Subject: Window cleaning robot for our household range

Hello,

We sell household appliances under our own brand and have them made under contract. Many of our customers can't safely reach the outside of their windows. We want a corded window cleaning robot for them, 60,000 a year.

It must clean framed panes from 350 x 350 mm upward. Without its cord it may cover 330 x 160 mm of glass, stand 125 mm off it and weigh 1.3 kg. It has to hold and move on upright glass, dry or damp, while carrying 0.1 kg of hanging cord and rope. Nothing may be fixed to the window or placed behind the pane. Users wash the cleaning cloth, so they must be able to change it by hand.

Power comes from our 24 V, 90 W adapter through a 4 m extension cord. The cord's plug is 5.5 x 2.5 mm, centre positive, with an M8 x 0.75 lock nut. If the mains fail, the robot must hold on for at least 15 minutes. Our 4 mm safety rope must tie on at either end, catch the robot if it lets go, and stay clear of anything that turns.

We want one button on the robot. Pressing it must stop the movement even if the electronics have hung, and must never let the robot drop. The button has to survive a 100 N push. Our infrared remote must work from either side of the glass.

We haven't chosen the factory yet. Final assembly should therefore need no adjusting or shimming, and our service partner must be able to open and close the robot without damage.

Regards,
Product management

**Design reasoning**

**What the window asks**

The estimated mass is 1.0 kg. With 0.1 kg of cord and rope the weight is 1.1 x 9.81 = 10.8 N, and I size for 12 N. The robot must hold this load standing, climbing, and after a mains failure. The cloth's friction on glass is taken as 0.5 dry and 0.3 damp.

**Holding on and moving**

1. **Vacuum holds the robot.** A magnet would need a partner behind the pane, which the brief rules out.

2. **Two turning cloth discs grip, drive and wipe.** One stands still while its motor swings the body about it. The other scrubs, then they swap.
   - The alternative is a crawler with two tracks and a dragged cloth. With 68 N of suction shared equally, the cloth drags 34 x 0.5 = 17 N, and the weight adds 12 N. Rubber tracks at friction 0.8 give 27 N, so it wouldn't climb.
   - The price of discs is that each pane corner keeps at least 11 cm² unwiped.

3. **The pads are 145 mm across, at 150 mm centres.** The cloth seals on a flat land whose middle lies at radius 63 mm, which encloses 125 cm². At 2.7 kPa that gives 34 N a pad, and one dry pad holds 17 N.
   - A 130 mm pad would hold only 13 N.
   - A 160 mm pad, the widest allowed, would press with 42 N and need 0.5 x 42 x 0.0705 = 1.5 N m to scrub, before seal friction. That is all the chosen drive gives at its rating.
   - The shell is 290 x 140 mm, so the cloth reaches the window frame first.

**One fan for two pads**

4. **A single central fan draws through a duct from both pads.** Two fans would need a second motor, driver and balanced rotor. The trade-off is that a cloth that lifts also weakens the other one. When the vacuum falls below 2.4 kPa on the mains, the controller therefore stops both pads and runs the fan at full power, which it nearly does already with dry cloths. At 2.4 kPa each pad is pressed on with 30 N, so two standing pads hold 2 x 30 x 0.3 = 18 N even when damp. How much lift this covers has to be tested; beyond it only the rope is left. Walking on damp cloths needs an earlier stop, since one pad at 2.4 kPa then holds only 30 x 0.3 = 9 N of the 12 N. That stop is still to be worked out.

5. **The impeller is 60 mm across and runs at 23,500 rpm.** Its tip speed is 74 m/s, and ½ x 1.2 x 74² gives about 3.3 kPa at shut-off. I expect 2.7 kPa at 6 L/s of leakage, still to be tested. The air then takes 2,700 x 0.006 = 16 W. The motor's 14 mN m gives 34 W at the shaft, so a fan efficiency of 47 % is enough. The shroud's eye runs in a groove of the inlet with 0.4 mm of room, to limit backflow.

6. **Each wheel seals on the chassis with a narrow bead.** It runs on a soft closed-cell foam ring with a slip film. The vacuum pulls the chassis toward the wheel with 86 cm² x 2.7 kPa = 23 N. The foam takes this first, then a PTFE washer.

**Turning a pad slowly**

7. **A flat-lying motor drives each pad through one worm stage.** Spur gears would need about three stages for 108:1, with more shafts to align. An upright motor would put its 47 mm can where the boards and battery lie.
   - The motor gives 24 mN m at 6,700 rpm. With a worm efficiency of 0.574, the pad gets 0.024 x 108 x 0.574 = 1.49 N m at 62 rpm, and 2.42 N m at the current limit.
   - Dry scrubbing needs 34 x 0.5 x 0.063 = 1.1 N m, plus about 0.2 for seal and bushes. Swinging a level body about the upper pad needs 9.8 x 0.075 for its weight and 1 x 0.181 for the cord at the jack, 0.9 N m together. The other pad's scrubbing torque adds to this or relieves it, depending on which way it turns.
   - The worm is only 6 mm across at the pitch line. That gives a 6.7° lead and keeps sliding at 2.1 m/s. It can't be relied on to lock, so the two cloths hold the body.

8. **The pad shaft is 7.95 mm stainless steel with a 6 mm square at each end.** Counting only the 6 mm circle inside the square, less the M3 thread, 2.42 N m gives 61 MPa. Two sintered bushes carry the shaft. A ball bearing takes the worm's thrust of 39 N rated.

9. **The cloth's ring snaps on by hand.** Six dogs carry the torque and six tabs hold the ring. All twelve slots in the wheel are alike, so it seats every 30°.

**Not falling**

10. **A 14.8 V, 0.6 Ah battery backs up fan and logic.** It holds 8.9 Wh, and at 26 W for both that lasts about 20 minutes. The pads don't walk on battery.

11. **The button cuts only the pad motors' supply.** It does so through a latch, without the controller, and the fan keeps running.

12. **A 5 mm rope hole goes through each tip.** The shell's tube stands in a socket of the chassis, so both take the pull. A pocket beneath gives the knot 15 mm above the cloth's hem, where the plain floor would leave 7 mm.

13. **The current is shared.** At a full 24 V, 1.8 A for the fan, 1.9 A for both pads and 0.04 A for logic would make 3.74 A of the adapter's 3.75 A. That leaves no room for the tolerance of the limits, nor for the extra current that the fan, held to 43 W, draws when the long cord lowers the voltage. The pads must therefore be slowed as soon as the whole robot draws 3.6 A, which a tolerance of 4 % takes to 3.74 A. This limit isn't in the model yet, which only holds the two pads to 1.9 A together. At 22 V the fan draws 43 / 22 = 1.95 A and would leave the pads 1.6 A. With both at rated torque they then turn at about 45 rpm instead of 62.

14. **Two infrared receivers serve the remote.** One looks out under the dark panel. The other looks through the glass by a window beside the pads, outside both cloth circles.

**Making 60,000 a year**

- Shell, chassis, duct cover and cleaning rings: moulded ABS, with walls of mostly 1.4 to 2 mm and about 1° of draft.
- Gear cases, lids, fan inlet, fan casing and impeller: moulded PA6-GF30, for stiffness near gears and motors. The bush seats are bored in line after moulding.
- Wheels: moulded PC-ABS. Underside window: clear PC.
- Worm wheels: moulded acetal blanks with hobbed teeth.
- Worms and pad shafts: turned steel. Motor plates: stamped galvanised steel.
- Gaskets, labels and panel: die-cut. Cloths: sewn microfibre.
- Bought: motors, bushes, bearings, battery, jack, switch, sensor, connectors and screws.

**Putting it together**

1. Build two equal drives. Kerbs on the gear case set the worm's distance from the wheel, so nothing is shimmed.
2. Weld the shroud to the impeller, fit it to its motor and balance the rotor.
3. Lay the underside window in the chassis, and screw down its board and the duct cover.
4. Screw in both drives, facing opposite ways. They carry the main board, fan, battery and button board.
5. Plug in the leads. A comb on the fan casing, two hooks on the inlet and a finger on the battery holder keep them in place. No lead crosses a turning joint or runs to the shell.
6. Put on the shell, and fit six screws from below and the jack's nut.
7. Fit seals, wheels and cloth rings.

For service, pull off the rings, then remove the nut and six screws. The wheels can stay on.

**Check against the brief**

The changes asked for under moving and under the adapter are still missing from the model that follows, and hold up its release.

- Panes from 350 mm: it fits, since it never spans more than 295 mm in any direction. The round pads miss the corners, and covering the rest is to be tested. Will you accept the 11 cm² or more left in each corner?
- 330 x 160 x 125 mm: met, at 295 x 145 x 110.4 mm.
- 1.3 kg: to be weighed. The estimate is 1.0 kg, and a tally of the pieces with the cord's fittings comes nearer 1.1 kg.
- Holding on upright glass with 0.1 kg of cord and rope: to be tested, since leakage and friction are estimates. Two pads at 2.7 kPa hold 34 N dry.
- Moving: not met by calculation, still to be tested, and the weakest point, since the standing pad bears weight and swing together. With the body level that is 12 N and 0.9 N m at once, before the other pad's scrubbing torque. A dry pad holds 17 N or 1.1 N m, and a damp one, at an expected 3.6 kPa, 13.5 N or 0.85 N m, so either would slip. The controller must turn the other pad the way that relieves the standing one, which in a slow swing with the body level leaves 1.1 - 0.9 = 0.2 N m on the upper pad or, as the cord then pulls the other way, 1.1 - 0.7 = 0.4 N m on the lower. With the body upright the scrubbing torque stands alone, and only the swung cloth's drag can offset it, which loads the standing pad too, so the pads' speeds have to be worked out. Damp cloths also need an earlier stop than 2.4 kPa: below 12 / 0.3 = 40 N, or 3.2 kPa, a damp standing pad can't bear even the weight alone. Dry cloths reach only 2.7 kPa, so the controller must first tell the two apart.
- Nothing on or behind the window: met.
- Cloth change by hand: no tool needed. The pull is to be tested.
- Adapter and plug: the jack matches the plug's 5.5 x 2.5 mm and M8 x 0.75, met. Centre positive isn't shown yet and must be fixed in the button board's layout. The current is missed as drawn: at 22 V, 1.95 A for the fan, 1.9 A for the pads and 0.04 A for logic make 3.89 A of 3.75 A. The circuit needs the 3.6 A limit on the whole robot, which costs the pads some speed.
- 15 minutes without mains: about 20 by calculation with a full, new pack, to be tested. What cold and ageing take has to be worked out. At the 2 kPa expected dry and 2.7 kPa damp, two pads hold 2 x 25 x 0.5 = 25 N or 2 x 34 x 0.3 = 20 N, against 12 N.
- Rope: 4 mm rope passes the 5 mm hole at either end, met. Whether the knot stays clear of the cloth, and catching a fall, are to be tested.
- Stop without dropping: provided in the circuit, to be tested.
- 100 N on the button: to be tested. The button itself sees about 13 MPa, but the gear lid's roof bends under the load. Its stress, and its sag toward the pad shaft 0.7 mm below, must be worked out before release.
- Remote from both sides: to be tested.
- Final assembly without adjustment: no step adjusts or shims anything. Whether the worm mesh's 0.15 mm of backlash covers the parts' tolerances is still to be calculated. Balancing happens earlier, on the fan unit.
- Opening for service: the nut and six screws free the shell without breaking a glued joint. How often the screws can be refitted in their ABS bosses is to be tested.

Endurance runs are also needed for the slip film and the acetal wheel, whose mesh loses about 7 W at rated torque. The fan driver needs a heat run.

design.py (build123d, millimetres) builds the pieces and their assembly, and ends with product, the parts list, where each made piece names the folder of its shop programs. Its other words: bodies: what moves as one, the first standing still; joins: how the copies of a body hold; joints: a tree, each at 0 in the pose drawn; stops: copies that meet at the end of a range; couples: gears, screws, belts and cables; followers: pushed along until they touch; cables: drawn only; order: each copy with the way it comes from, and how far; show: about six seconds of the product at work; stands: false if it is held, hung or bolted down; mounted: what a wall, door or bench holds; yearly: how many are made in a year; spec: the ratings, loads, sizes and flows of such a product; drives: what moves each axis; tools: tool points with their payload; balances: it walks, flies, swims or balances. Part 1 of 3:

FILE: design.py
"""Two-pad window cleaning robot.

Body coordinates: X across, Y along the body toward the panel, Z away from the glass, origin on the glass under the fan.
Drive coordinates: the same, with the origin on a pad's axis and +Y toward the nearer tip.
"""
import functools
import math

from build123d import *


# ---------------------------------------------------------------- general
WALL = 2
THIN_WALL = 1.6  # duct cover, gear cases and wheels
DRAFT = 1
SLOPE = math.tan(math.radians(DRAFT))
PAD_Y = 75  # fan axis to each pad axis
HANG = 315  # height of the fan axis on the window
BIG_BOSS, BIG_PILOT, BIG_CLEAR = 6.2, 2.3, 3.3  # ISO 7049 ST2.9 tapping screws
SMALL_BOSS, SMALL_PILOT, SMALL_CLEAR = 4.8, 1.75, 2.6  # ISO 7049 ST2.2 tapping screws
FOAM, SQUEEZE = 2, 0.6  # gaskets
FILM = 0.5
PCB = 1.6

# ---------------------------------------------------------------- shell
SHELL_R = 70
SEAM_Z, DECK_Z, TOP_Z = 30, 67, 110
CEILING_Z = DECK_Z - WALL
SHELL_SIDE = [(48, DECK_Z, 12), (60.5, 60, 4), (67, 41, 1.5), (69.8, 39.5, 2.5), (SHELL_R, SEAM_Z)]  # deck edge, two bevels, ledge, rim
LIP, LIP_H = 1, 2  # lap joint of shell and chassis
TOWER_R, TOWER_Z, TOWER_BLEND = 40.3, 94, 3
VENTS, VENT_W, VENT_Z = 24, 3, 78  # exhaust slots under the cap's rim
CAP_SCREW_R, CAP_SCREW_ANGLE, LUG_W, LUG_T = 32.5, 30, 9, 3
ROPE_Y, ROPE_D = 137, 5
ROPE_TUBE, ROPE_Z = 8.6, 29  # the shell's rope tube stands in a socket of the chassis, so that both take the rope's pull
POCKET_Z = 27  # a pocket under each rope hole keeps rope and knot off the turning cloth
NOTCH_Y, NOTCH_W, NOTCH_Z = 135, 12, 44
PANEL_R, PANEL_WAIST_Y, PANEL_WAIST_R, PANEL_CORNER = 38, 62.5, 88, 2
LAMPS = [(-11, 95), (11, 95)]
LAMP_D = 3.6
EYE_AT, EYE_SIZE = (5, 75), (12, 12)  # opening for the infrared receiver behind the panel
SOUND_D, SOUND_PITCH, SOUND_ROWS = 1.8, 4.25, [(120.5, 4), (116, 3)]
LABEL_Y, LABEL_SIZE, LABEL_CORNER = -67, (52, 17), 3
BUTTON_Y, BUTTON_D, BEZEL_D = -88, 12, 17.6
JACK_Y = -106
JACK_RIB_X = 9.5  # two ribs under the deck take the cord's pull
FIELD_W, FIELD_Z = 20, 66.2  # sunk field round button and jack
CASE_SCREW_R, CASE_SCREW_Z = 58.5, 43
CASE_SCREW_ANGLE, CASE_SCREW_Y = 40, 24

# ---------------------------------------------------------------- cap
CAP_R, CAP_Z = 42.4, 91
CAP_SIDE = [(27, TOP_Z, 15), (38.5, 107, 4), (42.2, 101.5, 5), (CAP_R, CAP_Z)]
DISC_R, TRIM_R, DISC_Z = 16.2, 18.2, 108.5

# ---------------------------------------------------------------- chassis and duct
FLOOR_Z = 19
FLOOR_TOP = FLOOR_Z + WALL
WELL_R = 23
DUCT_R, COVER_R, COVER_Z = 24.2, 28.5, 30.8
COVER_TOP = COVER_Z + THIN_WALL
DUCT_GASKET = (23.2, 27.2)
NOSE_GASKET = (9, 15)
HUB_SPIGOT = 19.6
COVER_SCREWS = [(x, y) for x in (-15, 15) for y in (-24, 24)]
NECK_R = 15.2
SEAL, SEAL_T, SEAL_SEAT = (50.3, 54.5), 3, 0.4  # airtight ring between chassis and wheel
RELIEF, RELIEF_DEPTH = (45.4, 49.5), 0.8  # the floor steps back over the ring's dogs and tabs, which the vacuum brings closer
TAP_AT, TAP_D, TAP_BORE = (-46, PAD_Y - 4), 7, 4  # a standpipe leads the upper pad's vacuum to the sensor
SENSOR_SIZE, SENSOR_H, PORT_D, PORT_L = 7, 3.5, 3, 6.5
SENSOR_GASKET, THICK_FOAM, THICK_SQUEEZE = (1.5, 4.5), 3, 1  # thick foam lies where the heights of several pieces add up
WINDOW_AT, WINDOW_SIZE, UNDER_Z = (58, 1), (9.6, 19.6), 25.5
UNDER_SCREWS = [(WINDOW_AT[0], WINDOW_AT[1] + y) for y in (-15, 15)]
SADDLE_Y = -75
RATING_SIZE = (76, 26)
LOUVRE_AT, LOUVRE_SIZE, LOUVRES, LOUVRE_PITCH = (46, 20), (11, 1.8), 5, 3.6  # part of the exhaust leaves past each pad motor

# ---------------------------------------------------------------- pad drive
MODULE, TEETH, PRESSURE_ANGLE, BACKLASH = 0.7, 108, 20, 0.15
WORM_PITCH_D = 6  # a slim worm has a steep lead, slides slowly and loses little
LEAD_ANGLE = math.degrees(math.asin(MODULE / WORM_PITCH_D))
LEAD = math.pi * MODULE / math.cos(math.radians(LEAD_ANGLE))
GEAR_PITCH_R = TEETH * LEAD / (2 * math.pi)
GEAR_TIP_R = GEAR_PITCH_R + MODULE
WORM_X = GEAR_PITCH_R + WORM_PITCH_D / 2
WORM_Z, GEAR_W = 41.5, 8
GEAR_HUB = (-3.7, 3.4)
WORM_D, WORM_ROOT_D = WORM_PITCH_D + 2 * MODULE, WORM_PITCH_D - 2.5 * MODULE
WORM_GAP = LEAD / 2 - 2.5 * MODULE * math.tan(math.radians(PRESSURE_ANGLE))  # width of the groove at its root
WORM_HALF, WORM_NECK, WORM_SHANK, WORM_SHANK_Y, WORM_END = 7, 4.2, 6, -12, 25.5
WORM_BORE, WORM_BORE_DEPTH, WORM_DRILL, WORM_DRILL_DEPTH = 3.15, 6, 3, 6.5  # reamed H7, 0.025 tight on the motor's 1/8 inch shaft, whose end stops on the hole's flat floor
BEARING_Y, BEARING = 19, (4, 9, 4)  # ball bearing 684
JOURNAL_D, COLLAR_D, COLLAR_L = 4.005, 5.2, 2
WORM_CLIP = (3.2, 7, 0.6)  # DIN 6799 3.2
MOTOR_Y, MOTOR_D, MOTOR_L, MOTOR_CAP, MOTOR_TABS = -37.5, 27.7, 47, 5.5, 5  # 395 can
FLUX_RING = (29, 9, 33)  # across; from and to, behind the motor's face
MOTOR_BOSS, MOTOR_SHAFT, MOTOR_SHAFT_L, MOTOR_SCREW_X, MOTOR_TAB_X = 10, 3.175, 12, 8, 9
WORM_START = MOTOR_Y + MOTOR_SHAFT_L - WORM_DRILL_DEPTH
PLATE_T, PLATE_HALF, PLATE_R, PLATE_CORNER, PLATE_BEND = 1.2, 12.6, 9, 0.8, 1.2
PLATE_EAR, PLATE_EAR_L, PLATE_EAR_HOLE, PLATE_EAR_BACK = (15, 21.2), 8, 2.5, 4.8  # two bent ears are screwed down on the gear case
PLATE_SCREWS = [(WORM_X + side * sum(PLATE_EAR) / 2, MOTOR_Y - PLATE_EAR_BACK) for side in (-1, 1)]
MOUTH_Y = MOTOR_Y + PLATE_T + 0.2
PLATE_BORE, PLATE_HOLE = MOTOR_BOSS + 0.1, 2.8
BOX_Z = COVER_TOP + FOAM - SQUEEZE
BOX_FLOOR = BOX_Z + THIN_WALL
LID_CEILING = 47.8
LID_TOP = LID_CEILING + THIN_WALL
BOX_R, TROUGH = 39.3, 6.4
NOSE_D, NOSE_Z = 17, 22.1
BUSH = (8, 12, 8, 16, 2)  # flanged sintered bush: bore, outside, length, flange, its thickness
BUSH_SEAT, BUSH_CORE = BUSH[1] - 0.08, 11.4  # as bored, as moulded
FEET, FOOT_Z = [(53.5, -2), (-22, 39), (-33, -31)], WORM_Z - 2.5
LID_SCREWS = [(52.5, 14), (10, 43.8), (-41.3, 17.3), (0, -44.8)]
LID_EAR_Z = WORM_Z + 2.6
HOLDER_POSTS = [(-48.5, -15), (48.5, -15)]
LID_POSTS = HOLDER_POSTS + [(-22, 28), (22, 28)]
FAN_POSTS = [(-21, -40.4), (10, -36)]
BOARD_Z = 54.5
BOARD_TOP = BOARD_Z + PCB
TAP_Z = BOARD_Z - SENSOR_H - THICK_FOAM + THICK_SQUEEZE
SHAFT_D, SHAFT_FLATS, SHAFT_Z, SHAFT_TOP = 7.95, 6, 8.5, 47.1  # a square at each end
SHAFT_SHOULDERS = (19, WORM_Z + GEAR_HUB[0])
SHAFT_CLIP, SHAFT_GROOVE_Z = (5, 11, 0.7), WORM_Z + GEAR_HUB[1] + 0.2  # DIN 6799 5
SHAFT_THREAD, SHAFT_THREAD_L, SHAFT_DRILL, SHAFT_DRILL_L = 3, 7, 2.5, 9.5
WASHER = (8.4, 16, 1.6)

# ---------------------------------------------------------------- wheel, ring and cloth
PAD_R, CLOTH = 72.5, 3
RING_T = 6
RING_R, RING_TOP = PAD_R - CLOTH, CLOTH + RING_T
COLLAR_R, COLLAR_T, COLLAR_Z = 47, 1.8, 13.1
COLLAR_FOOT = CLOTH + 1  # collar and ribs stand clear of the cloth, so that the land alone presses on it
LAND_R, RING_SKIN = 59, 1.4  # a flat land from here to the rim seals and wipes
TOOTH_R, TOOTH_H = 54, 0.5  # a point on each rib sinks into the pile and drives the cloth
TABS, TAB_W, TAB_T, BARB, RING_RIBS = 6, 6, 1.2, 0.8, 24
DOG_W, DOG_TIP, DOG_TOP = 6.5, 1.3, 18.4  # a pointed dog between each two tabs finds a slot and takes the torque
FENCE, FENCE_Z = (51.6, 53), 12.6  # keeps the elastic off the face that seals on the wheel
ELASTIC_D = 2
HEM_R, HEM_TOP = FENCE[1] + ELASTIC_D, 13.5
WHEEL_R, WHEEL_TOP, WHEEL_RIBS, RIB_Z = 55, 16, 12, 6
WHEEL_Z = WHEEL_TOP - THIN_WALL
HUB_D, HUB_TOP = 13, NOSE_Z - BUSH[4] - WASHER[2]  # the suction load presses the seal, until the thrust washer takes the rest
AIR_RING = (17, 28)  # open sectors
SKIRT_R, SKIRT_T = 49, 2  # centres the ring's collar and seals on its back
SLOT_R, SLOT_W, SLOT_FLARE = COLLAR_R - 0.3, DOG_W + 0.3, (1.6, 1.2)  # a slot between each two ribs takes a tab or a dog
TRACK_Z = COLLAR_Z + 0.3  # the dogs slide on this track until they drop into the slots
RIB_END = (43.2, 45.6)  # clear of the barbs
BEAD_R, BEAD_TOP = sum(SEAL) / 2, FLOOR_Z + SEAL_SEAT - 0.8 * SEAL_T  # a narrow bead runs on the seal's slip film

# ---------------------------------------------------------------- fan
INLET_Z = 57
FAN_Z = INLET_Z + WALL
FAN_R, FAN_RIM_Z, FAN_DECK_Z, VANES = 33.2, 78, 72, 9
FAN_WALL, LUG_D = 1.6, 6.2
FAN_GASKET = (15.1, 19)
IMPELLER_R, EYE_R, BLADE_R, BLADES, BLADE_T, SHROUD_T = 30, 14, 19, 17, 1.1, 1.3
EYE_Z, EYE_GAP = 58.6, 0.4  # the eye runs in a groove of the inlet, which throttles the backflow three times
BLADE_SWEEP = 34
BLADE_Z, BLADE_TIP_Z, BACK_Z, SEAT_Z, NUT_Z = 63.4, 64.8, 69, 70.5, 61.5
PEG_POST, PEG_D, PEG_Z, PEG_SHEAR = 2.4, 1.4, 62.9, 0.2  # a peg on each blade is moulded larger than its hole in the shroud, and welds into it as a shear joint
BALANCE_RIDGE = (27.6, 29.2, 1)  # from, to, high
IMPELLER_BORE = 4.95  # 0.05 tight on the plain part of the motor's shaft
FAN_MOTOR_D, FAN_MOTOR_H, FAN_BASE_D, FAN_STATOR, FAN_STACK, FAN_PILOT = 28, 20.5, 24, 22, 8, 8
FAN_SHAFT, FAN_SHAFT_L, FAN_STUD, FAN_STUD_L, FAN_SCREW_R = 5, 7.5, 4, 15.5, 8
FAN_SLOTS = 9  # three phases under six poles
BELL_WINDOW, BELL_WINDOW_R = 4, 8.5
CUP_R, CUP_Z = 18, SEAT_Z + FAN_MOTOR_H
DRIVER_Z, DRIVER_R = 98, 24
DRIVER_SCREWS = [(-11.5, 11.5), (11.5, -11.5)]
RISER_Y, RISER_D, COMB_R, COMB_T = 35.7, 1.4, 37.5, 3  # the driver's four wires climb in a channel of the casing, and snap into a comb at its top
HOOK_X, HOOK_TIP_X, HOOK_W, HOOK_T, HOOK_Z = 47.7, 38.4, 6, 1.3, 62.1  # a hook on each side of the inlet holds the leads that run past the fan

# ---------------------------------------------------------------- electrics
BATTERY_Y, BATTERY_SIZE = -PAD_Y - HOLDER_POSTS[0][1], (85, 31, 11)  # four 503040 cells
BATTERY_PAD, BATTERY_PAD_X, BATTERY_FOAM = (12, 20), 25, 3
BATTERY_Z = LID_TOP + BATTERY_FOAM - 1
EAR_W, EAR_T = 9, 2
BATTERY_LEAD_X = 36
GUIDE_AT, GUIDE_Z = (-50.3, -10), 62.2  # a finger on the holder keeps the supply lead off the shell
MAIN_R, MAIN_EDGE_Y, MAIN_TIP_Y = 53, 44, 124
KEY_BOARD = (-32, 26, -112, -79)  # left, right, lower and upper edge
KEY_SCREWS = [(x, -PAD_Y - y) for x, y in LID_POSTS[2:]]
BEZEL_PEG_X, BEZEL_PEG_D = 8, 1.1
UNDER_BOARD = (14, -17.5, 19.5)  # width, ends
KEY_H, KEY_D, KEY_TRAVEL = 7, 3.5, 0.25
BUTTON_PLAY, BUTTON_STROKE, CUSHION_D, CUSHION_T = 0.3, 0.8, 4.6, 2  # the cushion takes up the stroke past the switch's click
SERIES = {"XH": (2.5, 4.9, 6.1, 2.3, 9.2), "PH": (2, 3.9, 4.8, 1.35, 6.25)}  # JST: pitch, end width, height, pins to back, pins to mouth
SOCKETS = {  # series, ways, middle of the pin row, turn (0: mouth toward -Y)
    "supply": ("XH", 5, (-42, 53.5, BOARD_TOP), 0),
    "lower motor": ("XH", 2, (-28.5, 53.5, BOARD_TOP), 0),
    "fan": ("XH", 4, (0, 59, BOARD_TOP), 0),
    "upper motor": ("XH", 2, (25.5, 56, BOARD_TOP), 0),
    "battery": ("XH", 3, (35.5, 53.5, BOARD_TOP), 0),
    "underside": ("PH", 4, (47, 50.5, BOARD_TOP), 0),
    "key board": ("XH", 5, (-22.5, BUTTON_Y, BOARD_TOP), -90),
    "driver": ("XH", 4, (0, 13.5, DRIVER_Z + PCB), 180),
    "phases": ("XH", 3, (13.5, 0, DRIVER_Z + PCB), 90),
    "under board": ("PH", 4, (WINDOW_AT[0], 7, UNDER_Z + PCB), 0),
}

# ---------------------------------------------------------------- DC jack and plug, barrel 5.5 x 2.5
BARREL_D, PIN_D, JACK_THREAD, JACK_PITCH = 5.5, 2.5, 8, 0.75
JACK_TOP, JACK_BODY, JACK_FLATS, JACK_NUT_T = 72, 9, 7, 2  # two flats key the bush in the shell
PLUG_D, PLUG_Z, PLUG_TOP, BOOT_Z, BOOT_L, CORD_D = 10.5, 75, 90, 84.5, 24, 3.2
LOCK_NUT_D, LOCK_NUT_Z = 12, 68.5
PLUG_TURN = -9
COUPLER_D, COUPLER_L, COUPLER_X, COUPLER_Y = 11, 34, -17, -BOOT_Z + 25  # the extension cord's far end, on the floor


def polar(r, angle, y=0):
    return r * math.cos(math.radians(angle)), y + r * math.sin(math.radians(angle))


def both_ends(points):
    """Points in drive coordinates, for the upper and then the lower drive, in body coordinates."""
    return [(s * x, s * (y + PAD_Y)) for s in (1, -1) for x, y in points]


CAP_SCREWS = [polar(CAP_SCREW_R, CAP_SCREW_ANGLE + 120 * k) for k in range(3)]
CASE_SCREWS = both_ends([polar(CASE_SCREW_R, 90 - CASE_SCREW_ANGLE), polar(CASE_SCREW_R, 90 + CASE_SCREW_ANGLE), (CASE_SCREW_R, -PAD_Y - CASE_SCREW_Y)])
MAIN_SCREWS = [(x, y + PAD_Y) for x, y in LID_POSTS]
HOLDER_SCREWS = [(x, BATTERY_Y) for x, _ in HOLDER_POSTS]
FAN_LUGS = both_ends(FAN_POSTS)
PEG_AT = polar((BLADE_R + IMPELLER_R) / 2, 0.6 * BLADE_SWEEP)
FAN_MOTOR_SCREWS = [polar(FAN_SCREW_R, 45 + 90 * k) for k in range(4)]
PAD_AXES = both_ends([(0, 0)])
ROPE_HOLES = [(0, ROPE_Y), (0, -ROPE_Y)]


# ================================================================ features
def section(points, plane=Plane.XZ):
    """A closed outline; a third number rounds that corner."""
    with BuildSketch(plane) as sketch:
        Polygon(*[p[:2] for p in points], align=None)
        for x, y, r in (p for p in points if len(p) == 3):
            fillet(sketch.vertices().sort_by_distance((x, y))[0], r)
    return sketch.sketch


def turned(points, arc=360):
    """An (r, z) outline revolved about Z."""
    with BuildPart() as part:
        revolve(section(points, Plane.XZ.rotated((0, 0, -arc / 2 if arc < 360 else 0))), Axis.Z, arc)
    return part.part


def rod(d, z0, z1):
    return turned([(0, z0), (d / 2, z0), (d / 2, z1), (0, z1)])


def tube(radii, z0, z1):
    return turned([(radii[0], z0), (radii[1], z0), (radii[1], z1), (radii[0], z1)])


def post(d, root, tip):
    """A boss or core pin, d at its tip, drafted toward its root."""
    return turned([(0, root), (d / 2 + SLOPE * abs(tip - root), root), (d / 2, tip), (0, tip)])


def boss(d, root, tip, foot=0.6):
    """A post that rises from a floor, rounded into it."""
    r = d / 2 + SLOPE * (tip - root)
    return turned([(0, root - foot), (r + 2 * foot, root - foot), (r + 2 * foot, root), (r, root, foot), (d / 2, tip), (0, tip)])


def pilot(d, mouth, floor, taper=0.55):
    """A screw's pilot hole or a seat, d across at half its depth, with a lead-in."""
    lead, lean = math.copysign(0.4, floor - mouth), (abs(floor - mouth) - 0.4) / 2 * math.tan(math.radians(taper))
    return turned([(0, mouth), (d / 2 + 0.4, mouth), (d / 2 + lean, mouth + lead), (d / 2 - lean, floor), (0, floor)])


def prism(sketch, z0, z1, taper=0):
    """A plan outline from z0 to z1, narrowing by the taper."""
    with BuildPart() as part:
        root = Plane((0, 0, z0), z_dir=(0, 0, z1 - z0))
        extrude(sketch.moved(Pos(0, 0, z0)), abs(z1 - z0), dir=root.z_dir)
        if taper:
            draft(part.faces().filter_by(Axis.Z, reverse=True), root, taper)
    return part.part


def rounded(w, h, r=0):
    with BuildSketch() as sketch:
        RectangleRounded(w, h, r) if r else Rectangle(w, h)
    return sketch.sketch


def rib(a, b, t, root, tip):
    """A drafted rib from a to b in plan, t thick at its root."""
    along = Vector(b) - Vector(a)
    place = Location((Vector(a) + Vector(b)) / 2, (0, 0, math.degrees(math.atan2(along.Y, along.X))))
    return prism(place * rounded(along.length, t), root, tip, 0.7 if abs(tip - root) > 3 else 0)


def racetrack(sketch):
    """A section in XZ carried along both sides and round both pad axes."""
    with BuildPart() as half:
        extrude(sketch, PAD_Y, both=True)
        revolve(sketch.moved(Pos(0, PAD_Y)), Axis((0, PAD_Y, 0), (0, 0, 1)), 180)
    with BuildPart() as part:
        with PolarLocations(0, 2):
            add(half.part)
    return part.part


def square_bore():
    """Slides on the pad shaft's square."""
    with BuildSketch() as sketch:
        Circle(SHAFT_D / 2 + 0.075)
        Rectangle(SHAFT_FLATS + 0.1, SHAFT_FLATS + 0.1, mode=Mode.INTERSECT)
    return sketch.sketch


def skin(side, inset=0):
    """Half section under a side line that ends at the rim, set in by a wall."""
    (rx, rz), (px, pz) = side[-1], side[-2][:2]
    line = side[:-1] + [(rx + (rx - px) / (pz - rz) * 8, rz - 8)]
    with BuildSketch() as sketch:
        add(section([(-p[0], *p[1:]) for p in line] + line[::-1], Plane.XY))
        if inset:
            offset(amount=-inset)
        with Locations((0, rz)):
            Rectangle(2 * rx, TOP_Z, align=Align.MIN, mode=Mode.INTERSECT)
    return Plane.XZ * sketch.sketch


# ================================================================ shell and its fittings
def panel_outline(grow=0):
    with BuildSketch() as sketch:
        with Locations((0, PAD_Y)):
            Circle(PANEL_R + grow)
            Rectangle(2 * (PANEL_R + grow), PANEL_R, align=(Align.CENTER, Align.MAX))
        with Locations((0, PANEL_WAIST_Y - PANEL_WAIST_R)):
            Circle(PANEL_WAIST_R - grow, mode=Mode.SUBTRACT)
        fillet(sketch.vertices().group_by(Axis.Y)[0], PANEL_CORNER + grow)
    return sketch.sketch


def field_outline(grow=0):
    with BuildSketch() as sketch:
        SlotCenterPoint((0, (BUTTON_Y + JACK_Y) / 2), (0, BUTTON_Y), FIELD_W + 2 * grow)
    return sketch.sketch


def rope_notch(grow=0):
    """The scoop at the upper tip, opening upward by 3 degrees."""
    with BuildSketch() as sketch:
        SlotCenterPoint((0, NOTCH_Y + NOTCH_W), (0, NOTCH_Y), NOTCH_W + 2 * grow)
    return prism(sketch.sketch, DECK_Z + 1, NOTCH_Z - grow, 3)


def tower_room():
    """With a lead-in, for the shell goes on over the fan."""
    r = TOWER_R - WALL
    return turned([(0, CEILING_Z - 1), (r + 2.6, CEILING_Z - 1), (r, DECK_Z - 0.4), (r - (TOWER_Z - DECK_Z) * SLOPE, TOWER_Z), (0, TOWER_Z)])


def jack_bush(grow=0):
    with BuildSketch() as sketch:
        Circle(JACK_THREAD / 2 + grow)
        Rectangle(JACK_FLATS + 2 * grow, 2 * JACK_THREAD, mode=Mode.INTERSECT)
    return sketch.sketch


@functools.cache
def shell_body(inset=0):
    return racetrack(skin(SHELL_SIDE, inset))


@functools.cache
def make_shell():
    with BuildPart() as fittings:
        with PolarLocations(0, 2):
            add(rope_notch(WALL))
        with Locations(*ROPE_HOLES):
            add(post(ROPE_TUBE, NOTCH_Z - WALL, ROPE_Z + 0.1))
        with Locations(*CASE_SCREWS):
            add(post(BIG_BOSS, DECK_Z, CASE_SCREW_Z))
        for x, y in CASE_SCREWS:  # a rib ties each boss to the wall
            foot = Vector(x, y) - Vector(0, max(-PAD_Y, min(PAD_Y, y)))
            add(rib((x, y), Vector(x, y) + foot.normalized() * 9, 1.6, 58, CASE_SCREW_Z + 0.5))
        for x in (-JACK_RIB_X, JACK_RIB_X):
            add(rib((x, JACK_Y + 8), (x, JACK_Y - 26), 1.2, CEILING_Z + 0.3, CEILING_Z - 4.5))
        add(shell_body(WALL / 2), mode=Mode.INTERSECT)
        with Locations(*ROPE_HOLES):
            add(post(ROPE_TUBE, SEAM_Z, ROPE_Z + 0.1))
    with BuildPart() as shell:
        add(shell_body())
        add(post(2 * (TOWER_R - (TOWER_Z - DECK_Z) * SLOPE), DECK_Z, TOWER_Z))
        fillet([e for e in shell.edges().filter_by(GeomType.CIRCLE) if abs(e.radius - TOWER_R) < 0.01], TOWER_BLEND)
        add(shell_body(WALL), mode=Mode.SUBTRACT)
        add(tower_room(), mode=Mode.SUBTRACT)
        add(racetrack(section([(SHELL_R - 4, SEAM_Z), (SHELL_R - LIP, SEAM_Z), (SHELL_R - LIP, SEAM_Z + LIP_H + 0.2), (SHELL_R - 4, SEAM_Z + LIP_H + 0.2)])), mode=Mode.SUBTRACT)
        add(fittings.part)
        with PolarLocations(0, 2):
            add(rope_notch(), mode=Mode.SUBTRACT)
        with Locations(*ROPE_HOLES):
            add(post(ROPE_D, ROPE_Z, NOTCH_Z), mode=Mode.SUBTRACT)
        with Locations(*CASE_SCREWS):
            add(pilot(BIG_PILOT, CASE_SCREW_Z, CASE_SCREW_Z + 14.5), mode=Mode.SUBTRACT)
        # exhaust slots, none at the cap's lugs or the fan's wires, and those lugs
        slot = prism(Pos(TOWER_R - 1, 0) * rounded(6, VENT_W + 0.5), TOWER_Z, VENT_Z, 1.5)
        with Locations(*[Rot(0, 0, CAP_SCREW_ANGLE + 360 / VENTS * k) for k in range(VENTS) if k % (VENTS // 6)]):
            add(slot, mode=Mode.SUBTRACT)
        with BuildSketch(Plane.XY.offset(TOWER_Z)):
            with PolarLocations(CAP_SCREW_R + 5, 3, CAP_SCREW_ANGLE):
                SlotCenterToCenter(10, LUG_W)
            Circle(TOWER_R - 1.5, mode=Mode.INTERSECT)
            with Locations(*CAP_SCREWS):
                Circle(BIG_CLEAR / 2, mode=Mode.SUBTRACT)
        extrude(amount=-LUG_T)
        # deck: recesses and openings
        add(prism(field_outline(1.5), CEILING_Z + 0.5, FIELD_Z - WALL))
        add(prism(field_outline(), FIELD_Z, DECK_Z), mode=Mode.SUBTRACT)
        add(prism(panel_outline(0.2), DECK_Z - FILM, DECK_Z), mode=Mode.SUBTRACT)
        add(prism(Pos(0, LABEL_Y) * rounded(LABEL_SIZE[0] + 0.4, LABEL_SIZE[1] + 0.4, LABEL_CORNER + 0.2), DECK_Z - FILM, DECK_Z), mode=Mode.SUBTRACT)
        with BuildSketch(Plane.XY.offset(DECK_Z)):
            for y, count in SOUND_ROWS:
                with Locations((0, y)), GridLocations(SOUND_PITCH, 0, count, 1):
                    Circle(SOUND_D / 2)
            with Locations(*LAMPS):
                Circle(LAMP_D / 2 + 0.1)
            with Locations(EYE_AT):
                RectangleRounded(*EYE_SIZE, 2)
            with Locations((0, BUTTON_Y)):
                Circle(BEZEL_D / 2 + 0.2)
            with Locations((0, JACK_Y)):
                add(jack_bush(0.15))
        extrude(amount=-4, mode=Mode.SUBTRACT)
    return shell.part


@functools.cache
def make_fan_cap():
    with BuildPart() as cap:
        revolve(skin(CAP_SIDE), Axis.Z)
        revolve(skin(CAP_SIDE, WALL), Axis.Z, mode=Mode.SUBTRACT)
        add(turned([(0, DISC_Z - WALL), (TRIM_R + 1, DISC_Z - WALL), (TRIM_R + 3, DISC_Z), (0, DISC_Z)]))
        add(rod(2 * TRIM_R + 0.2, DISC_Z, TOP_Z), mode=Mode.SUBTRACT)
        with Locations(*CAP_SCREWS):
            add(post(BIG_BOSS, 107, TOWER_Z))
            add(pilot(BIG_PILOT, TOWER_Z, 106.3), mode=Mode.SUBTRACT)
    return cap.part


@functools.cache
def make_centre_disc():
    with BuildPart() as disc:
        add(turned([(0, DISC_Z), (DISC_R - 0.1, DISC_Z), (DISC_R - 0.1, TOP_Z + 0.1, 0.4), (0, TOP_Z + 0.1)]))
    return disc.part


@functools.cache
def make_trim_ring():
    with BuildPart() as ring:
        add(turned([(DISC_R, DISC_Z), (TRIM_R, DISC_Z), (TRIM_R, TOP_Z + 0.4, 0.8), (DISC_R, TOP_Z + 0.4, 0.6)]))
    return ring.part


@functools.cache
def make_panel():
    with BuildPart() as panel:
        with BuildSketch():
            add(panel_outline())
            with Locations(*LAMPS):
                Circle(LAMP_D / 2 + 0.1, mode=Mode.SUBTRACT)
        extrude(amount=FILM)
    return panel.part


@functools.cache
def make_label():
    with BuildPart() as label:
        extrude(rounded(*LABEL_SIZE, LABEL_CORNER), FILM)
    return label.part


@functools.cache
def make_lamp_guide():
    r, foot = LAMP_D / 2, BOARD_TOP + 2  # its foot stands over the LED
    with BuildPart() as guide:
        add(turned([(0, foot), (r - 0.3, foot), (r, CEILING_Z - 1.2), (r + 1.7, CEILING_Z - 1.2), (r + 1.7, CEILING_Z), (r, CEILING_Z), (r, DECK_Z + 0.1, 0.3), (0, DECK_Z + 0.1)]))
    return guide.part


@functools.cache
def make_bezel():
    r, bore, under = BEZEL_D / 2, BUTTON_D / 2 + 0.15, FIELD_Z - WALL
    with BuildPart() as bezel:
        add(turned([(bore, under), (bore + 1.1, under), (bore + 1.25, BOARD_TOP), (r - 0.15, BOARD_TOP), (r, under - 1.2), (r + 1.5, under - 1.2), (r + 1.5, under), (r, under),
                    (r - 0.05, DECK_Z + 0.5, 0.9), (bore + 0.05, DECK_Z + 0.5, 0.5)]))
        with PolarLocations(BEZEL_PEG_X, 2):  # locate it on the board while the shell goes on
            add(post(BEZEL_PEG_D, BOARD_TOP, BOARD_Z + 0.2))
    return bezel.part


@functools.cache
def make_button():
    r, top, flange, foot = BUTTON_D / 2, DECK_Z + 0.2, FIELD_Z - WALL - BUTTON_PLAY, BOARD_TOP + BUTTON_STROKE  # the top lies below the bezel, and the skirt stops on the board
    grip, seat = CUSHION_D / 2 - 0.15, BOARD_TOP + KEY_H + CUSHION_T
    with BuildPart() as button:
        add(turned([(0, top), (r - 0.06, top, 0.8), (r, flange), (r + 1, flange), (r + 1.12, foot), (r + 0.05, foot), (r - 0.1, flange - 1.2), (r - 1.3, flange - 1.2), (r - 1.4, top - 1.5),
                    (grip + 1.2, top - 1.5), (grip + 1.15, seat - 1.2), (grip + 0.2, seat - 1.2), (grip, seat - 1), (grip, seat), (1.2, seat), (1.15, top - 1.5), (0, top - 1.5)]))
    return button.part


def make_button_cushion():
    with BuildPart() as cushion:
        with BuildSketch():
            Circle(CUSHION_D / 2)
        extrude(amount=CUSHION_T)
    return cushion.part


# ================================================================ chassis and duct
def chassis_room(top=SEAM_Z + LIP_H):
    r = SHELL_R - 2.3
    return racetrack(section([(0, FLOOR_TOP), (r - 0.5, FLOOR_TOP, 2), (r, top), (0, top)]))


def relief(z, grow=0):
    """The step of the floor round a pad's axis, on its face at z."""
    inner, outer, top = RELIEF[0] - grow, RELIEF[1] + grow, z + RELIEF_DEPTH
    return turned([(inner, z), (outer, z), (outer - RELIEF_DEPTH, top), (inner + RELIEF_DEPTH, top)])


def rope_pocket(grow=0):
    """The scoop under the upper tip, open toward the glass and through the rim."""
    with BuildSketch() as sketch:
        SlotCenterPoint((0, ROPE_Y + NOTCH_W), (0, ROPE_Y), NOTCH_W + 2 * grow)
    return prism(sketch.sketch, FLOOR_Z - 1, POCKET_Z + grow, 3)


@functools.cache
def make_chassis():
    tongue, duct_top, gap = SHELL_R - LIP - 0.15, COVER_Z - FOAM + SQUEEZE, 1.5
    with BuildPart() as saddle:
        add(rib((WORM_X - 8, SADDLE_Y), (WORM_X + 8, SADDLE_Y), 1.6, FLOOR_TOP, 30))
        with Locations((WORM_X, SADDLE_Y, WORM_Z)):
            Cylinder(MOTOR_D / 2 + 0.4, 4, rotation=(90, 0, 0), mode=Mode.SUBTRACT)  # catches the motor in a knock
    outside = racetrack(section([(0, FLOOR_Z), (SHELL_R - 0.6, FLOOR_Z, 4), (SHELL_R, SEAM_Z), (tongue, SEAM_Z), (tongue, SEAM_Z + LIP_H), (0, SEAM_Z + LIP_H)]))
    with BuildPart() as hoods:
        with PolarLocations(0, 2):
            add(rope_pocket(WALL))
        add(outside, mode=Mode.INTERSECT)
    with BuildPart() as chassis:
        add(outside)
        add(chassis_room(), mode=Mode.SUBTRACT)
        add(racetrack(section([(DUCT_R, FLOOR_TOP), (DUCT_R + WALL, FLOOR_TOP), (DUCT_R + WALL - 0.15, duct_top), (DUCT_R + 0.15, duct_top)])))
        # wheel wells: air opening, spokes, the hub that pilots the gear case, seat for the seal, room for the ring's fingers
        with Locations(*PAD_AXES):
            add(rod(2 * WELL_R, FLOOR_Z, FLOOR_TOP), mode=Mode.SUBTRACT)
            add(tube((SEAL[0] - 0.2, SEAL[1] + 0.2), FLOOR_Z, FLOOR_Z + SEAL_SEAT), mode=Mode.SUBTRACT)
            add(relief(FLOOR_TOP, WALL / 2))
            add(relief(FLOOR_Z), mode=Mode.SUBTRACT)
            add(turned([(NOSE_D / 2 - 0.05, FLOOR_Z), (11.1, FLOOR_Z), (10.9, COVER_Z), (HUB_SPIGOT / 2, COVER_Z), (HUB_SPIGOT / 2, COVER_TOP), (NOSE_D / 2 + 0.12, COVER_TOP)]))
            with PolarLocations(0, 4):
                add(rib((10, 0), (DUCT_R + 1, 0), 1.8, FLOOR_Z, FLOOR_TOP + 3))
        with Locations(*COVER_SCREWS):
            add(boss(BIG_BOSS, FLOOR_TOP, COVER_Z))
            add(pilot(BIG_PILOT, COVER_Z, FLOOR_TOP), mode=Mode.SUBTRACT)
        with Locations(*both_ends(FEET)):
            add(boss(BIG_BOSS - 0.4, FLOOR_TOP, FOOT_Z))
            add(pilot(BIG_PILOT, FOOT_Z, FLOOR_TOP + 2), mode=Mode.SUBTRACT)
        with Locations(Pos(0, PAD_Y), Location((0, -PAD_Y), (0, 0, 180))):
            add(saddle.part)
        # ribs from the duct to the rim
        for a, b in zip(both_ends([polar(DUCT_R + 1, n) for n in (20, 90, 160)] + [(-DUCT_R - 1, -40)]), both_ends([polar(SHELL_R - gap, n) for n in (20, 90, 160)] + [(gap - SHELL_R, -40)])):
            add(rib(a, b, 1.2, FLOOR_TOP, FLOOR_TOP + 3))
        # sunk pillars for the shell's screws, and the pockets and sockets that take the rope
        with Locations(*CASE_SCREWS):
            add(boss(9, FLOOR_TOP, CASE_SCREW_Z))
            add(post(6.2, FLOOR_Z, CASE_SCREW_Z - WALL), mode=Mode.SUBTRACT)
            add(rod(BIG_CLEAR, CASE_SCREW_Z - WALL, CASE_SCREW_Z), mode=Mode.SUBTRACT)
        add(hoods.part)
        with PolarLocations(0, 2):
            add(rope_pocket(), mode=Mode.SUBTRACT)
        with Locations(*ROPE_HOLES):
            add(post(ROPE_TUBE + 3.8, ROPE_Z, SEAM_Z + LIP_H))
            add(pilot(ROPE_TUBE + 0.3, SEAM_Z + LIP_H, ROPE_Z), mode=Mode.SUBTRACT)
            add(turned([(0, POCKET_Z - 0.5), (ROPE_D / 2 + 2, POCKET_Z - 0.5), (ROPE_D / 2 + 2, POCKET_Z), (ROPE_D / 2 + 0.3, POCKET_Z, 1.4), (ROPE_D / 2 + 0.25, ROPE_Z), (0, ROPE_Z)]), mode=Mode.SUBTRACT)
        with Locations(TAP_AT):
            add(boss(TAP_D, FLOOR_TOP, TAP_Z))
            add(post(TAP_BORE, FLOOR_Z, TAP_Z), mode=Mode.SUBTRACT)
        with Locations(*UNDER_SCREWS):
            add(boss(SMALL_BOSS, FLOOR_TOP, UNDER_Z))
            add(pilot(SMALL_PILOT, UNDER_Z, FLOOR_Z + 1), mode=Mode.SUBTRACT)
        add(prism(Pos(WINDOW_AT) * rounded(WINDOW_SIZE[0] + 0.2, WINDOW_SIZE[1] + 0.2, 2.1), FLOOR_Z, FLOOR_TOP), mode=Mode.SUBTRACT)
        with PolarLocations(0, 2), Locations(LOUVRE_AT), GridLocations(0, LOUVRE_PITCH, 1, LOUVRES):
            add(prism(rounded(*LOUVRE_SIZE, 0.8), FLOOR_Z, FLOOR_TOP), mode=Mode.SUBTRACT)
        add(prism(rounded(RATING_SIZE[0] + 0.4, RATING_SIZE[1] + 0.4, 2.2), FLOOR_Z, FLOOR_Z + FILM), mode=Mode.SUBTRACT)
    return chassis.part


@functools.cache
def make_rating_label():
    with BuildPart() as label:
        extrude(rounded(*RATING_SIZE, 2), FILM)
    return label.part


@functools.cache
def make_under_window():
    w, h = WINDOW_SIZE
    with BuildPart() as window:
        add(prism(rounded(w, h, 2), FLOOR_Z, FLOOR_TOP))
        add(prism(rounded(w + 1.6, h + 1.6, 2.8), FLOOR_TOP, UNDER_Z, DRAFT))
        add(prism(rounded(w - 2, h - 2, 1), UNDER_Z, FLOOR_Z + 1.5, DRAFT), mode=Mode.SUBTRACT)
    return window.part


@functools.cache
def make_duct_cover():
    neck_top = INLET_Z - THICK_FOAM + THICK_SQUEEZE
    with BuildPart() as cover:
        add(racetrack(section([(0, COVER_Z), (COVER_R, COVER_Z), (COVER_R, COVER_TOP), (0, COVER_TOP)])))
        add(boss(2 * (NECK_R + WALL), COVER_TOP, neck_top))
        add(post(2 * NECK_R, COVER_Z, neck_top), mode=Mode.SUBTRACT)
        with Locations(*PAD_AXES):
            add(rod(HUB_SPIGOT + 0.3, COVER_Z, COVER_TOP), mode=Mode.SUBTRACT)
        with Locations(*COVER_SCREWS):
            add(rod(BIG_CLEAR, COVER_Z, COVER_TOP), mode=Mode.SUBTRACT)
    return cover.part


@functools.cache
def make_duct_gasket():
    with BuildPart() as gasket:
        with BuildSketch():
            SlotCenterToCenter(2 * PAD_Y, 2 * DUCT_GASKET[1], rotation=90)
            SlotCenterToCenter(2 * PAD_Y, 2 * DUCT_GASKET[0], rotation=90, mode=Mode.SUBTRACT)
        extrude(amount=FOAM)
    return gasket.part


def flat_ring(radii, t):
    with BuildPart() as ring:
        with BuildSketch():
            Circle(radii[1])
            Circle(radii[0], mode=Mode.SUBTRACT)
        extrude(amount=t)
    return ring.part


def make_nose_gasket():
    return flat_ring(NOSE_GASKET, FOAM)


def make_fan_gasket():
    return flat_ring(FAN_GASKET, THICK_FOAM)


def make_sensor_gasket():
    return flat_ring(SENSOR_GASKET, THICK_FOAM)


def make_wheel_seal():
    # soft closed-cell EPDM foam, sold with a 0.13 slip film of UHMW-PE on the face toward the wheel; foam and film are drawn as one
    return flat_ring(SEAL, SEAL_T)


# ================================================================ pad drive
def gear_box(grow, z):
    """The gear case's room from the split to z, grown by a wall: a drum for the wheel and a trough for the worm, which the motor's plate closes."""
    x, t, face = WORM_X, TROUGH + grow, MOUTH_Y if grow else MOUTH_Y - 3
    mouth, end = PLATE_HALF - 1.1 + grow, WORM_END + 1.5 + grow
    plan = [(x - mouth, face), (x + mouth, face), (x + mouth, MOUTH_Y + 3.5 + grow / 2), (x + t, MOUTH_Y + 10.5 + grow / 2), (x + t, end, 1 + grow), (x - t, end, 1 + grow), (x - t, 0), (x - mouth, 0)]
    if grow:
        plan[5:7] = [(x - mouth, end)]
    with BuildPart() as box:
        add(post(2 * (BOX_R + grow - SLOPE * abs(z - WORM_Z)), WORM_Z, z))
        add(prism(section(plan, Plane.XY), WORM_Z, z, DRAFT))
    return box.part


def gear_half(outer, inner, *fittings):
    """What case and lid share: walls and the seat of the worm's bearing."""
    with BuildPart() as half:
        add([gear_box(THIN_WALL, outer), *fittings])
        with BuildPart(mode=Mode.SUBTRACT):
            add(gear_box(0, inner))
            add(prism(Pos(WORM_X, BEARING_Y + BEARING[2] / 2) * rounded(2 * TROUGH + 2, BEARING[2] + 3.4), inner, WORM_Z, DRAFT), mode=Mode.SUBTRACT)
            add(post(2 * (BOX_R - SLOPE * abs(inner - WORM_Z)), WORM_Z, inner))
        with Locations((WORM_X, BEARING_Y + BEARING[2] / 2, WORM_Z)):
            Cylinder(BEARING[1] / 2, BEARING[2] + 0.2, rotation=(90, 0, 0), mode=Mode.SUBTRACT)
            Cylinder(BEARING[1] / 2 - 0.7, BEARING[2] + 5, rotation=(90, 0, 0), mode=Mode.SUBTRACT)
    return half.part


def motor_seat(side):
    """A webbed shelf for one ear of the motor's plate, with a kerb that sets the worm's distance from the wheel."""
    (x, y), inner, kerb = PLATE_SCREWS[side > 0], PLATE_EAR[0] - 0.2, PLATE_EAR[1] + 0.05
    back, front, outer, foot = MOTOR_Y - PLATE_EAR_L - 0.2, MOUTH_Y + 2.4, kerb + 1.2, BOX_Z + 0.5
    plan = [(inner, back, 1), (outer, back, 1), (outer, front, 1), (PLATE_HALF, front), (PLATE_HALF, MOUTH_Y + 0.2), (inner, MOUTH_Y + 0.2)]
    with BuildPart() as seat:
        add(prism(section([(WORM_X + side * p[0], *p[1:]) for p in plan[::side]], Plane.XY), WORM_Z, FOOT_Z))
        add(prism(Pos(WORM_X + side * (kerb + outer) / 2, y + 0.5) * rounded(outer - kerb, 5), WORM_Z, WORM_Z + PLATE_T))
        add(rib((x, y), (x, front - 0.5), 1.8, FOOT_Z, foot + 0.5))
        add(rib((WORM_X + side * (PLATE_HALF - 0.5), MOUTH_Y + 1.3), (x + side * 1.6, MOUTH_Y + 1.3), 1.9, FOOT_Z, foot + 0.3))
        with Locations((x, y)):
            add(post(SMALL_BOSS + 0.2, FOOT_Z, foot))
            add(pilot(SMALL_PILOT, WORM_Z, foot + 1.2), mode=Mode.SUBTRACT)
    return seat.part


def ear(point, width, z0, z1):
    """A lug from the gear case's wall out to a screw."""
    tip = Vector(point)
    way = Vector(1, 0) if tip.X > WORM_X else tip.normalized()
    root = Vector(WORM_X + TROUGH + 1, tip.Y) if tip.X > WORM_X else way * (BOX_R + 1)
    with BuildPart() as lug:
        with BuildSketch(Plane.XY.offset(z0)):
            with Locations(tip):
                Circle(width / 2)
            with Locations((tip + root) / 2):
                Rectangle((tip - root).length, width, rotation=math.degrees(math.atan2(way.Y, way.X)))
        extrude(amount=z1 - z0)
    return lug.part


def tie(point, t, root, tip):
    """A rib from the gear case's wall out to a boss."""
    start = (WORM_X + TROUGH + 1, point[1]) if point[0] > WORM_X else Vector(point).normalized() * (BOX_R + 1)
    return rib(start, point, t, root, tip)


def bush_seat(d, mouth, floor):
    """A press seat whose lead-in is moulded, and stays when the seat is bored."""
    r = BUSH[1] / 2 + 0.35
    return turned([(0, mouth), (r, mouth), (d / 2, mouth + math.copysign(r - d / 2, floor - mouth)), (d / 2, floor), (0, floor)])


@functools.cache
def make_gear_case(seat=BUSH_SEAT):
    with BuildPart() as case:
        add(gear_half(BOX_Z, BOX_FLOOR, motor_seat(-1), motor_seat(1)))
        add(post(NOSE_D - 2 * SLOPE * (BOX_Z - NOSE_Z), BOX_Z, NOSE_Z))
        middle = (NOSE_Z + BOX_FLOOR) / 2
        add(bush_seat(seat, NOSE_Z, middle), mode=Mode.SUBTRACT)
        add(bush_seat(seat, BOX_FLOOR, middle), mode=Mode.SUBTRACT)
        for foot in FEET:
            add(ear(foot, 7.4, FOOT_Z, WORM_Z))
        with Locations(*FEET):
            add(rod(BIG_CLEAR, FOOT_Z, WORM_Z), mode=Mode.SUBTRACT)
        for screw in LID_SCREWS:
            add(tie(screw, 2.4, WORM_Z, BOX_Z + 1))
        with Locations(*LID_SCREWS):
            add(post(SMALL_BOSS + 0.4, WORM_Z, BOX_Z + 0.5))
            add(rod(4.2, WORM_Z, WORM_Z + 0.8))  # spigot that locates the lid
            add(pilot(SMALL_PILOT, WORM_Z + 0.8, BOX_Z + 2), mode=Mode.SUBTRACT)
    return case.part


@functools.cache
def make_gear_lid():
    y, reach = -BUTTON_Y - PAD_Y, BOX_R - 2
    with BuildPart() as beam:  # bears the board under the button
        add(rib((-reach, y), (reach, y), 1.4, LID_TOP, BOARD_Z))
        with Locations((-reach, y), (reach, y)):
            add(prism(rounded(2 * (reach - BUTTON_D), 4), BOARD_Z - 2.2, BOARD_Z), mode=Mode.SUBTRACT)
    with BuildPart() as lid:
        add(gear_half(LID_TOP, LID_CEILING))
        for screw in LID_SCREWS:
            add(ear(screw, 6.8, WORM_Z, LID_EAR_Z))
        with Locations(*LID_SCREWS):
            add(rod(4.5, WORM_Z, WORM_Z + 0.8), mode=Mode.SUBTRACT)
            add(rod(SMALL_CLEAR, WORM_Z, LID_EAR_Z), mode=Mode.SUBTRACT)
        add(tie(LID_POSTS[0], 2.4, WORM_Z, LID_TOP))
        with Locations(*LID_POSTS[:2]):
            add(post(SMALL_BOSS, WORM_Z, BOARD_Z))
        with Locations(*LID_POSTS[2:]):
            add(post(SMALL_BOSS, LID_TOP, BOARD_Z))
        with Locations(*LID_POSTS):
            add(pilot(SMALL_PILOT, BOARD_Z, LID_CEILING + 1), mode=Mode.SUBTRACT)
        add(tie(FAN_POSTS[0], 2.4, WORM_Z, LID_TOP))
        for place, root in zip(FAN_POSTS, (WORM_Z, LID_TOP)):
            with Locations(place):
                add(post(SMALL_BOSS + 0.2, root, INLET_Z))
                add(pilot(SMALL_PILOT, INLET_Z, LID_TOP), mode=Mode.SUBTRACT)
        with Locations(*LID_POSTS[:2], FAN_POSTS[0]):
            add(post(2.2, WORM_Z, LID_CEILING - 0.5), mode=Mode.SUBTRACT)
        add(beam.part)
    return lid.part


@functools.cache
def make_gear_blank():
    """The worm wheel as moulded, about its middle plane."""
    h, hub, rim = GEAR_W / 2, 6.5, GEAR_PITCH_R - 2.7
    with BuildPart() as blank:
        add(turned([(0, GEAR_HUB[0]), (hub, GEAR_HUB[0]), (hub + 0.1, -1), (rim - 0.1, -1), (rim, -h), (GEAR_TIP_R, -h), (GEAR_TIP_R, h), (rim, h), (rim - 0.1, 1), (hub + 0.1, 1), (hub, GEAR_HUB[1]), (0, GEAR_HUB[1])]))
        with PolarLocations(0, 6):
            add(rib((hub - 1, 0), (rim + 1, 0), 1.2, 1, h - 1))
            add(rib((hub - 1, 0), (rim + 1, 0), 1.2, -1, 1 - h))
        add(prism(square_bore(), -h, h), mode=Mode.SUBTRACT)
    return blank.part


def tooth_outline(turn):
    """Involute teeth in the transverse plane, the first one's middle turned from +X."""
    alpha = math.atan(math.tan(math.radians(PRESSURE_ANGLE)) / math.cos(math.radians(LEAD_ANGLE)))
    base, involute = GEAR_PITCH_R * math.cos(alpha), lambda a: math.tan(a) - a
    half = lambda r: math.degrees((LEAD / 2 - BACKLASH) / (2 * GEAR_PITCH_R) + involute(alpha) - involute(math.acos(base / r)))
    radii, edges = (GEAR_PITCH_R - 1.25 * MODULE, GEAR_PITCH_R, GEAR_TIP_R + 0.1), []
    for k in range(TEETH):
        middle = turn + 360 / TEETH * k
        rise, fall = ([polar(r, middle + side * half(r)) for r in radii] for side in (-1, 1))
        edges += [Edge.make_three_point_arc(*rise), Edge.make_line(rise[2], fall[2]), Edge.make_three_point_arc(*fall[::-1]),
                  Edge.make_line(fall[0], polar(radii[0], middle + 360 / TEETH - half(radii[0])))]
    return Face(Wire(edges))


@functools.cache
def make_worm_wheel():
    h = GEAR_W / 2 + 0.5
    twist = math.degrees(h * math.tan(math.radians(LEAD_ANGLE)) / GEAR_PITCH_R)  # right-hand helix
    with BuildPart() as wheel:
        loft([tooth_outline(s * twist).moved(Pos(0, 0, s * h)) for s in (-1, 1)], ruled=True)
        add(make_gear_blank(), mode=Mode.INTERSECT)
    return wheel.part

@functools.cache
def make_worm():
    """Along Z, with the origin at the mesh; single start, right hand."""
    shank, neck, tip, root, journal = WORM_SHANK / 2, WORM_NECK / 2, WORM_D / 2, WORM_ROOT_D / 2, JOURNAL_D / 2
    groove, flank = BEARING_Y + BEARING[2], (tip + 0.2 - root) * math.tan(math.radians(PRESSURE_ANGLE))
    with BuildPart() as turn:
        gap = section([(root, -WORM_GAP / 2), (tip + 0.2, -WORM_GAP / 2 - flank), (tip + 0.2, WORM_GAP / 2 + flank), (root, WORM_GAP / 2)])
        sweep(gap, Edge.make_helix(LEAD, LEAD, root), is_frenet=True)
    with BuildPart() as worm:
        add(turned([(0, WORM_START), (shank - 0.4, WORM_START), (shank, WORM_START + 0.4), (shank, WORM_SHANK_Y), (neck, WORM_SHANK_Y), (neck, -WORM_HALF), (tip, -WORM_HALF),
                    (tip, WORM_HALF), (neck, WORM_HALF), (neck, BEARING_Y - COLLAR_L), (COLLAR_D / 2, BEARING_Y - COLLAR_L), (COLLAR_D / 2, BEARING_Y), (journal, BEARING_Y),
                    (journal, groove), (WORM_CLIP[0] / 2, groove), (WORM_CLIP[0] / 2, groove + WORM_CLIP[2] + 0.05), (journal, groove + WORM_CLIP[2] + 0.05),
                    (journal, WORM_END - 0.4), (journal - 0.4, WORM_END), (0, WORM_END)]))
        for k in range(-5, 4):
            with Locations((0, 0, (k + 0.5) * LEAD)):
                add(turn.part, mode=Mode.SUBTRACT)
        add(pilot(WORM_BORE, WORM_START, WORM_START + WORM_BORE_DEPTH, 0), mode=Mode.SUBTRACT)
        add(rod(WORM_DRILL, WORM_START, WORM_START + WORM_DRILL_DEPTH), mode=Mode.SUBTRACT)
    return worm.part


def drilled(d, z, depth):
    return turned([(0, z), (d / 2, z), (d / 2, z + depth), (0, z + depth + 0.3 * d)])


@functools.cache
def make_pad_shaft():
    r, groove = SHAFT_D / 2, SHAFT_GROOVE_Z + SHAFT_CLIP[2] + 0.05
    with BuildPart() as shaft:
        add(turned([(0, SHAFT_Z), (r - 0.4, SHAFT_Z), (r, SHAFT_Z + 0.4), (r, SHAFT_GROOVE_Z), (SHAFT_CLIP[0] / 2, SHAFT_GROOVE_Z), (SHAFT_CLIP[0] / 2, groove), (r, groove),
                    (r, SHAFT_TOP - 0.3), (r - 0.3, SHAFT_TOP), (0, SHAFT_TOP)]))
        with PolarLocations(SHAFT_FLATS / 2 + 1, 4):
            add(prism(rounded(2, 10), SHAFT_Z, SHAFT_SHOULDERS[0]), mode=Mode.SUBTRACT)
            add(prism(rounded(2, 10), SHAFT_SHOULDERS[1], SHAFT_TOP), mode=Mode.SUBTRACT)
        add(rod(SHAFT_THREAD, SHAFT_Z, SHAFT_Z + SHAFT_THREAD_L), mode=Mode.SUBTRACT)
        add(drilled(SHAFT_DRILL, SHAFT_Z, SHAFT_DRILL_L), mode=Mode.SUBTRACT)
    return shaft.part


def plate_outline(ear_end):
    """The plate with its two ears laid flat as far as ear_end; +Y is toward the glass."""
    (inner, outer), r, notch = PLATE_EAR, PLATE_CORNER, -2 * PLATE_T - PLATE_BEND
    tip = (r,) if ear_end > 0 else ()
    side = [(PLATE_R, -PLATE_R, 3), (outer, -6, r), (outer, ear_end, *tip), (inner, ear_end, *tip), (inner, notch, r), (PLATE_HALF, notch, r), (PLATE_HALF, 6.5, r), (5, PLATE_R, 3)]
    with BuildSketch() as sketch:
        add(section(side + [(-x, *rest) for x, *rest in side[::-1]], Plane.XY))
        Circle(PLATE_BORE / 2, mode=Mode.SUBTRACT)
        with GridLocations(2 * MOTOR_SCREW_X, 0, 2, 1):
            Circle(PLATE_HOLE / 2, mode=Mode.SUBTRACT)
    return sketch.sketch


@functools.cache
def make_motor_plate():
    (inner, outer), t, root = PLATE_EAR, PLATE_T, -PLATE_T - PLATE_BEND
    bent = [(root, 0), (root, t), (0, t, PLATE_BEND + t - 0.01), (0, -PLATE_EAR_L), (-t, -PLATE_EAR_L), (-t, 0, PLATE_BEND - 0.01)]
    with BuildPart() as lug:
        extrude(section(bent[::-1], Plane.YZ), (outer - inner) / 2, both=True)
        fillet(lug.edges().filter_by(Axis.Y).group_by(Axis.Z)[0], PLATE_CORNER)
        with Locations((0, 0, -PLATE_EAR_BACK)):
            Cylinder(PLATE_EAR_HOLE / 2, 4 * t, rotation=(90, 0, 0), mode=Mode.SUBTRACT)
    with BuildPart() as plate:
        extrude(plate_outline(root), t)
        with GridLocations(inner + outer, 0, 2, 1):
            add(lug.part)
    return plate.part


# ================================================================ wheel, ring and cloth
TAB_ANGLE = 180 / WHEEL_RIBS


def across(half, r0, r1):
    """A symmetric (y, z) outline, given by its right half, carried along X from r0 to r1."""
    with BuildPart() as part:
        extrude(section(half + [(-y, z) for y, z in half[::-1]], Plane.YZ.offset(r0)), r1 - r0, dir=(1, 0, 0))
    return part.part


@functools.cache
def make_wheel():
    hub, (inner, outer), skirt = HUB_D / 2, AIR_RING, SKIRT_R + SKIRT_T
    with BuildPart() as hollow:  # the cone round the hub is cored from above, between six gussets
        add(turned([(hub + 0.2, SHAFT_Z), (hub + 1.5, SHAFT_Z), (inner - 0.8, WHEEL_TOP), (hub + 0.05, WHEEL_TOP)]))
        with PolarLocations(0, WHEEL_RIBS // 2):
            add(rib((hub - 1, 0), (inner, 0), 1.4, SHAFT_Z, WHEEL_TOP), mode=Mode.SUBTRACT)
    with BuildPart() as spoke:
        add(rib((hub - 1, 0), (COLLAR_R, 0), 1.5, WHEEL_TOP, RIB_Z))
        add(turned([(0, RIB_Z), (RIB_END[0], RIB_Z), (RIB_END[1], WHEEL_Z), (RIB_END[1], WHEEL_TOP), (0, WHEEL_TOP)]), mode=Mode.INTERSECT)
    with BuildPart() as slot:
        add(across([(SLOT_W / 2 + SLOT_FLARE[0], TRACK_Z), (SLOT_W / 2, TRACK_Z + SLOT_FLARE[1]), (SLOT_W / 2, WHEEL_TOP)], SLOT_R - 2, SKIRT_R + 1))
        add(tube((SLOT_R, SKIRT_R), TRACK_Z, WHEEL_TOP), mode=Mode.INTERSECT)
    with BuildPart() as wheel:
        add(turned([(0, RIB_Z), (hub + 2, RIB_Z), (inner, WHEEL_Z - 0.5), (inner, WHEEL_TOP), (hub + 0.05, WHEEL_TOP), (hub, HUB_TOP), (0, HUB_TOP)]))
        add(turned([(outer, WHEEL_Z), (SLOT_R, WHEEL_Z), (SLOT_R, TRACK_Z), (SKIRT_R, TRACK_Z), (SKIRT_R + 0.08, RING_TOP + 1), (SKIRT_R + 0.8, RING_TOP), (skirt, RING_TOP), (skirt + 0.1, WHEEL_Z),
                    (WHEEL_R, WHEEL_Z), (WHEEL_R, WHEEL_TOP), (BEAD_R + 0.6, WHEEL_TOP), (BEAD_R + 0.5, BEAD_TOP, 0.3), (BEAD_R - 0.5, BEAD_TOP, 0.3), (BEAD_R - 0.6, WHEEL_TOP), (outer, WHEEL_TOP)]))
        with PolarLocations(0, WHEEL_RIBS):
            add(spoke.part)
        add(hollow.part, mode=Mode.SUBTRACT)
        with PolarLocations(0, WHEEL_RIBS, TAB_ANGLE):
            add(slot.part, mode=Mode.SUBTRACT)
        add(prism(square_bore(), SHAFT_Z, HUB_TOP), mode=Mode.SUBTRACT)
        add(turned([(0, HUB_TOP - 1.4), (SHAFT_FLATS / 2 - 0.1, HUB_TOP - 1.4), (SHAFT_D / 2 + 0.4, HUB_TOP), (0, HUB_TOP)]), mode=Mode.SUBTRACT)
        add(rod(SHAFT_THREAD + 0.4, RIB_Z, SHAFT_Z), mode=Mode.SUBTRACT)
    return wheel.part


def ring_bore(z):
    return COLLAR_R + (WHEEL_TOP - z) * SLOPE
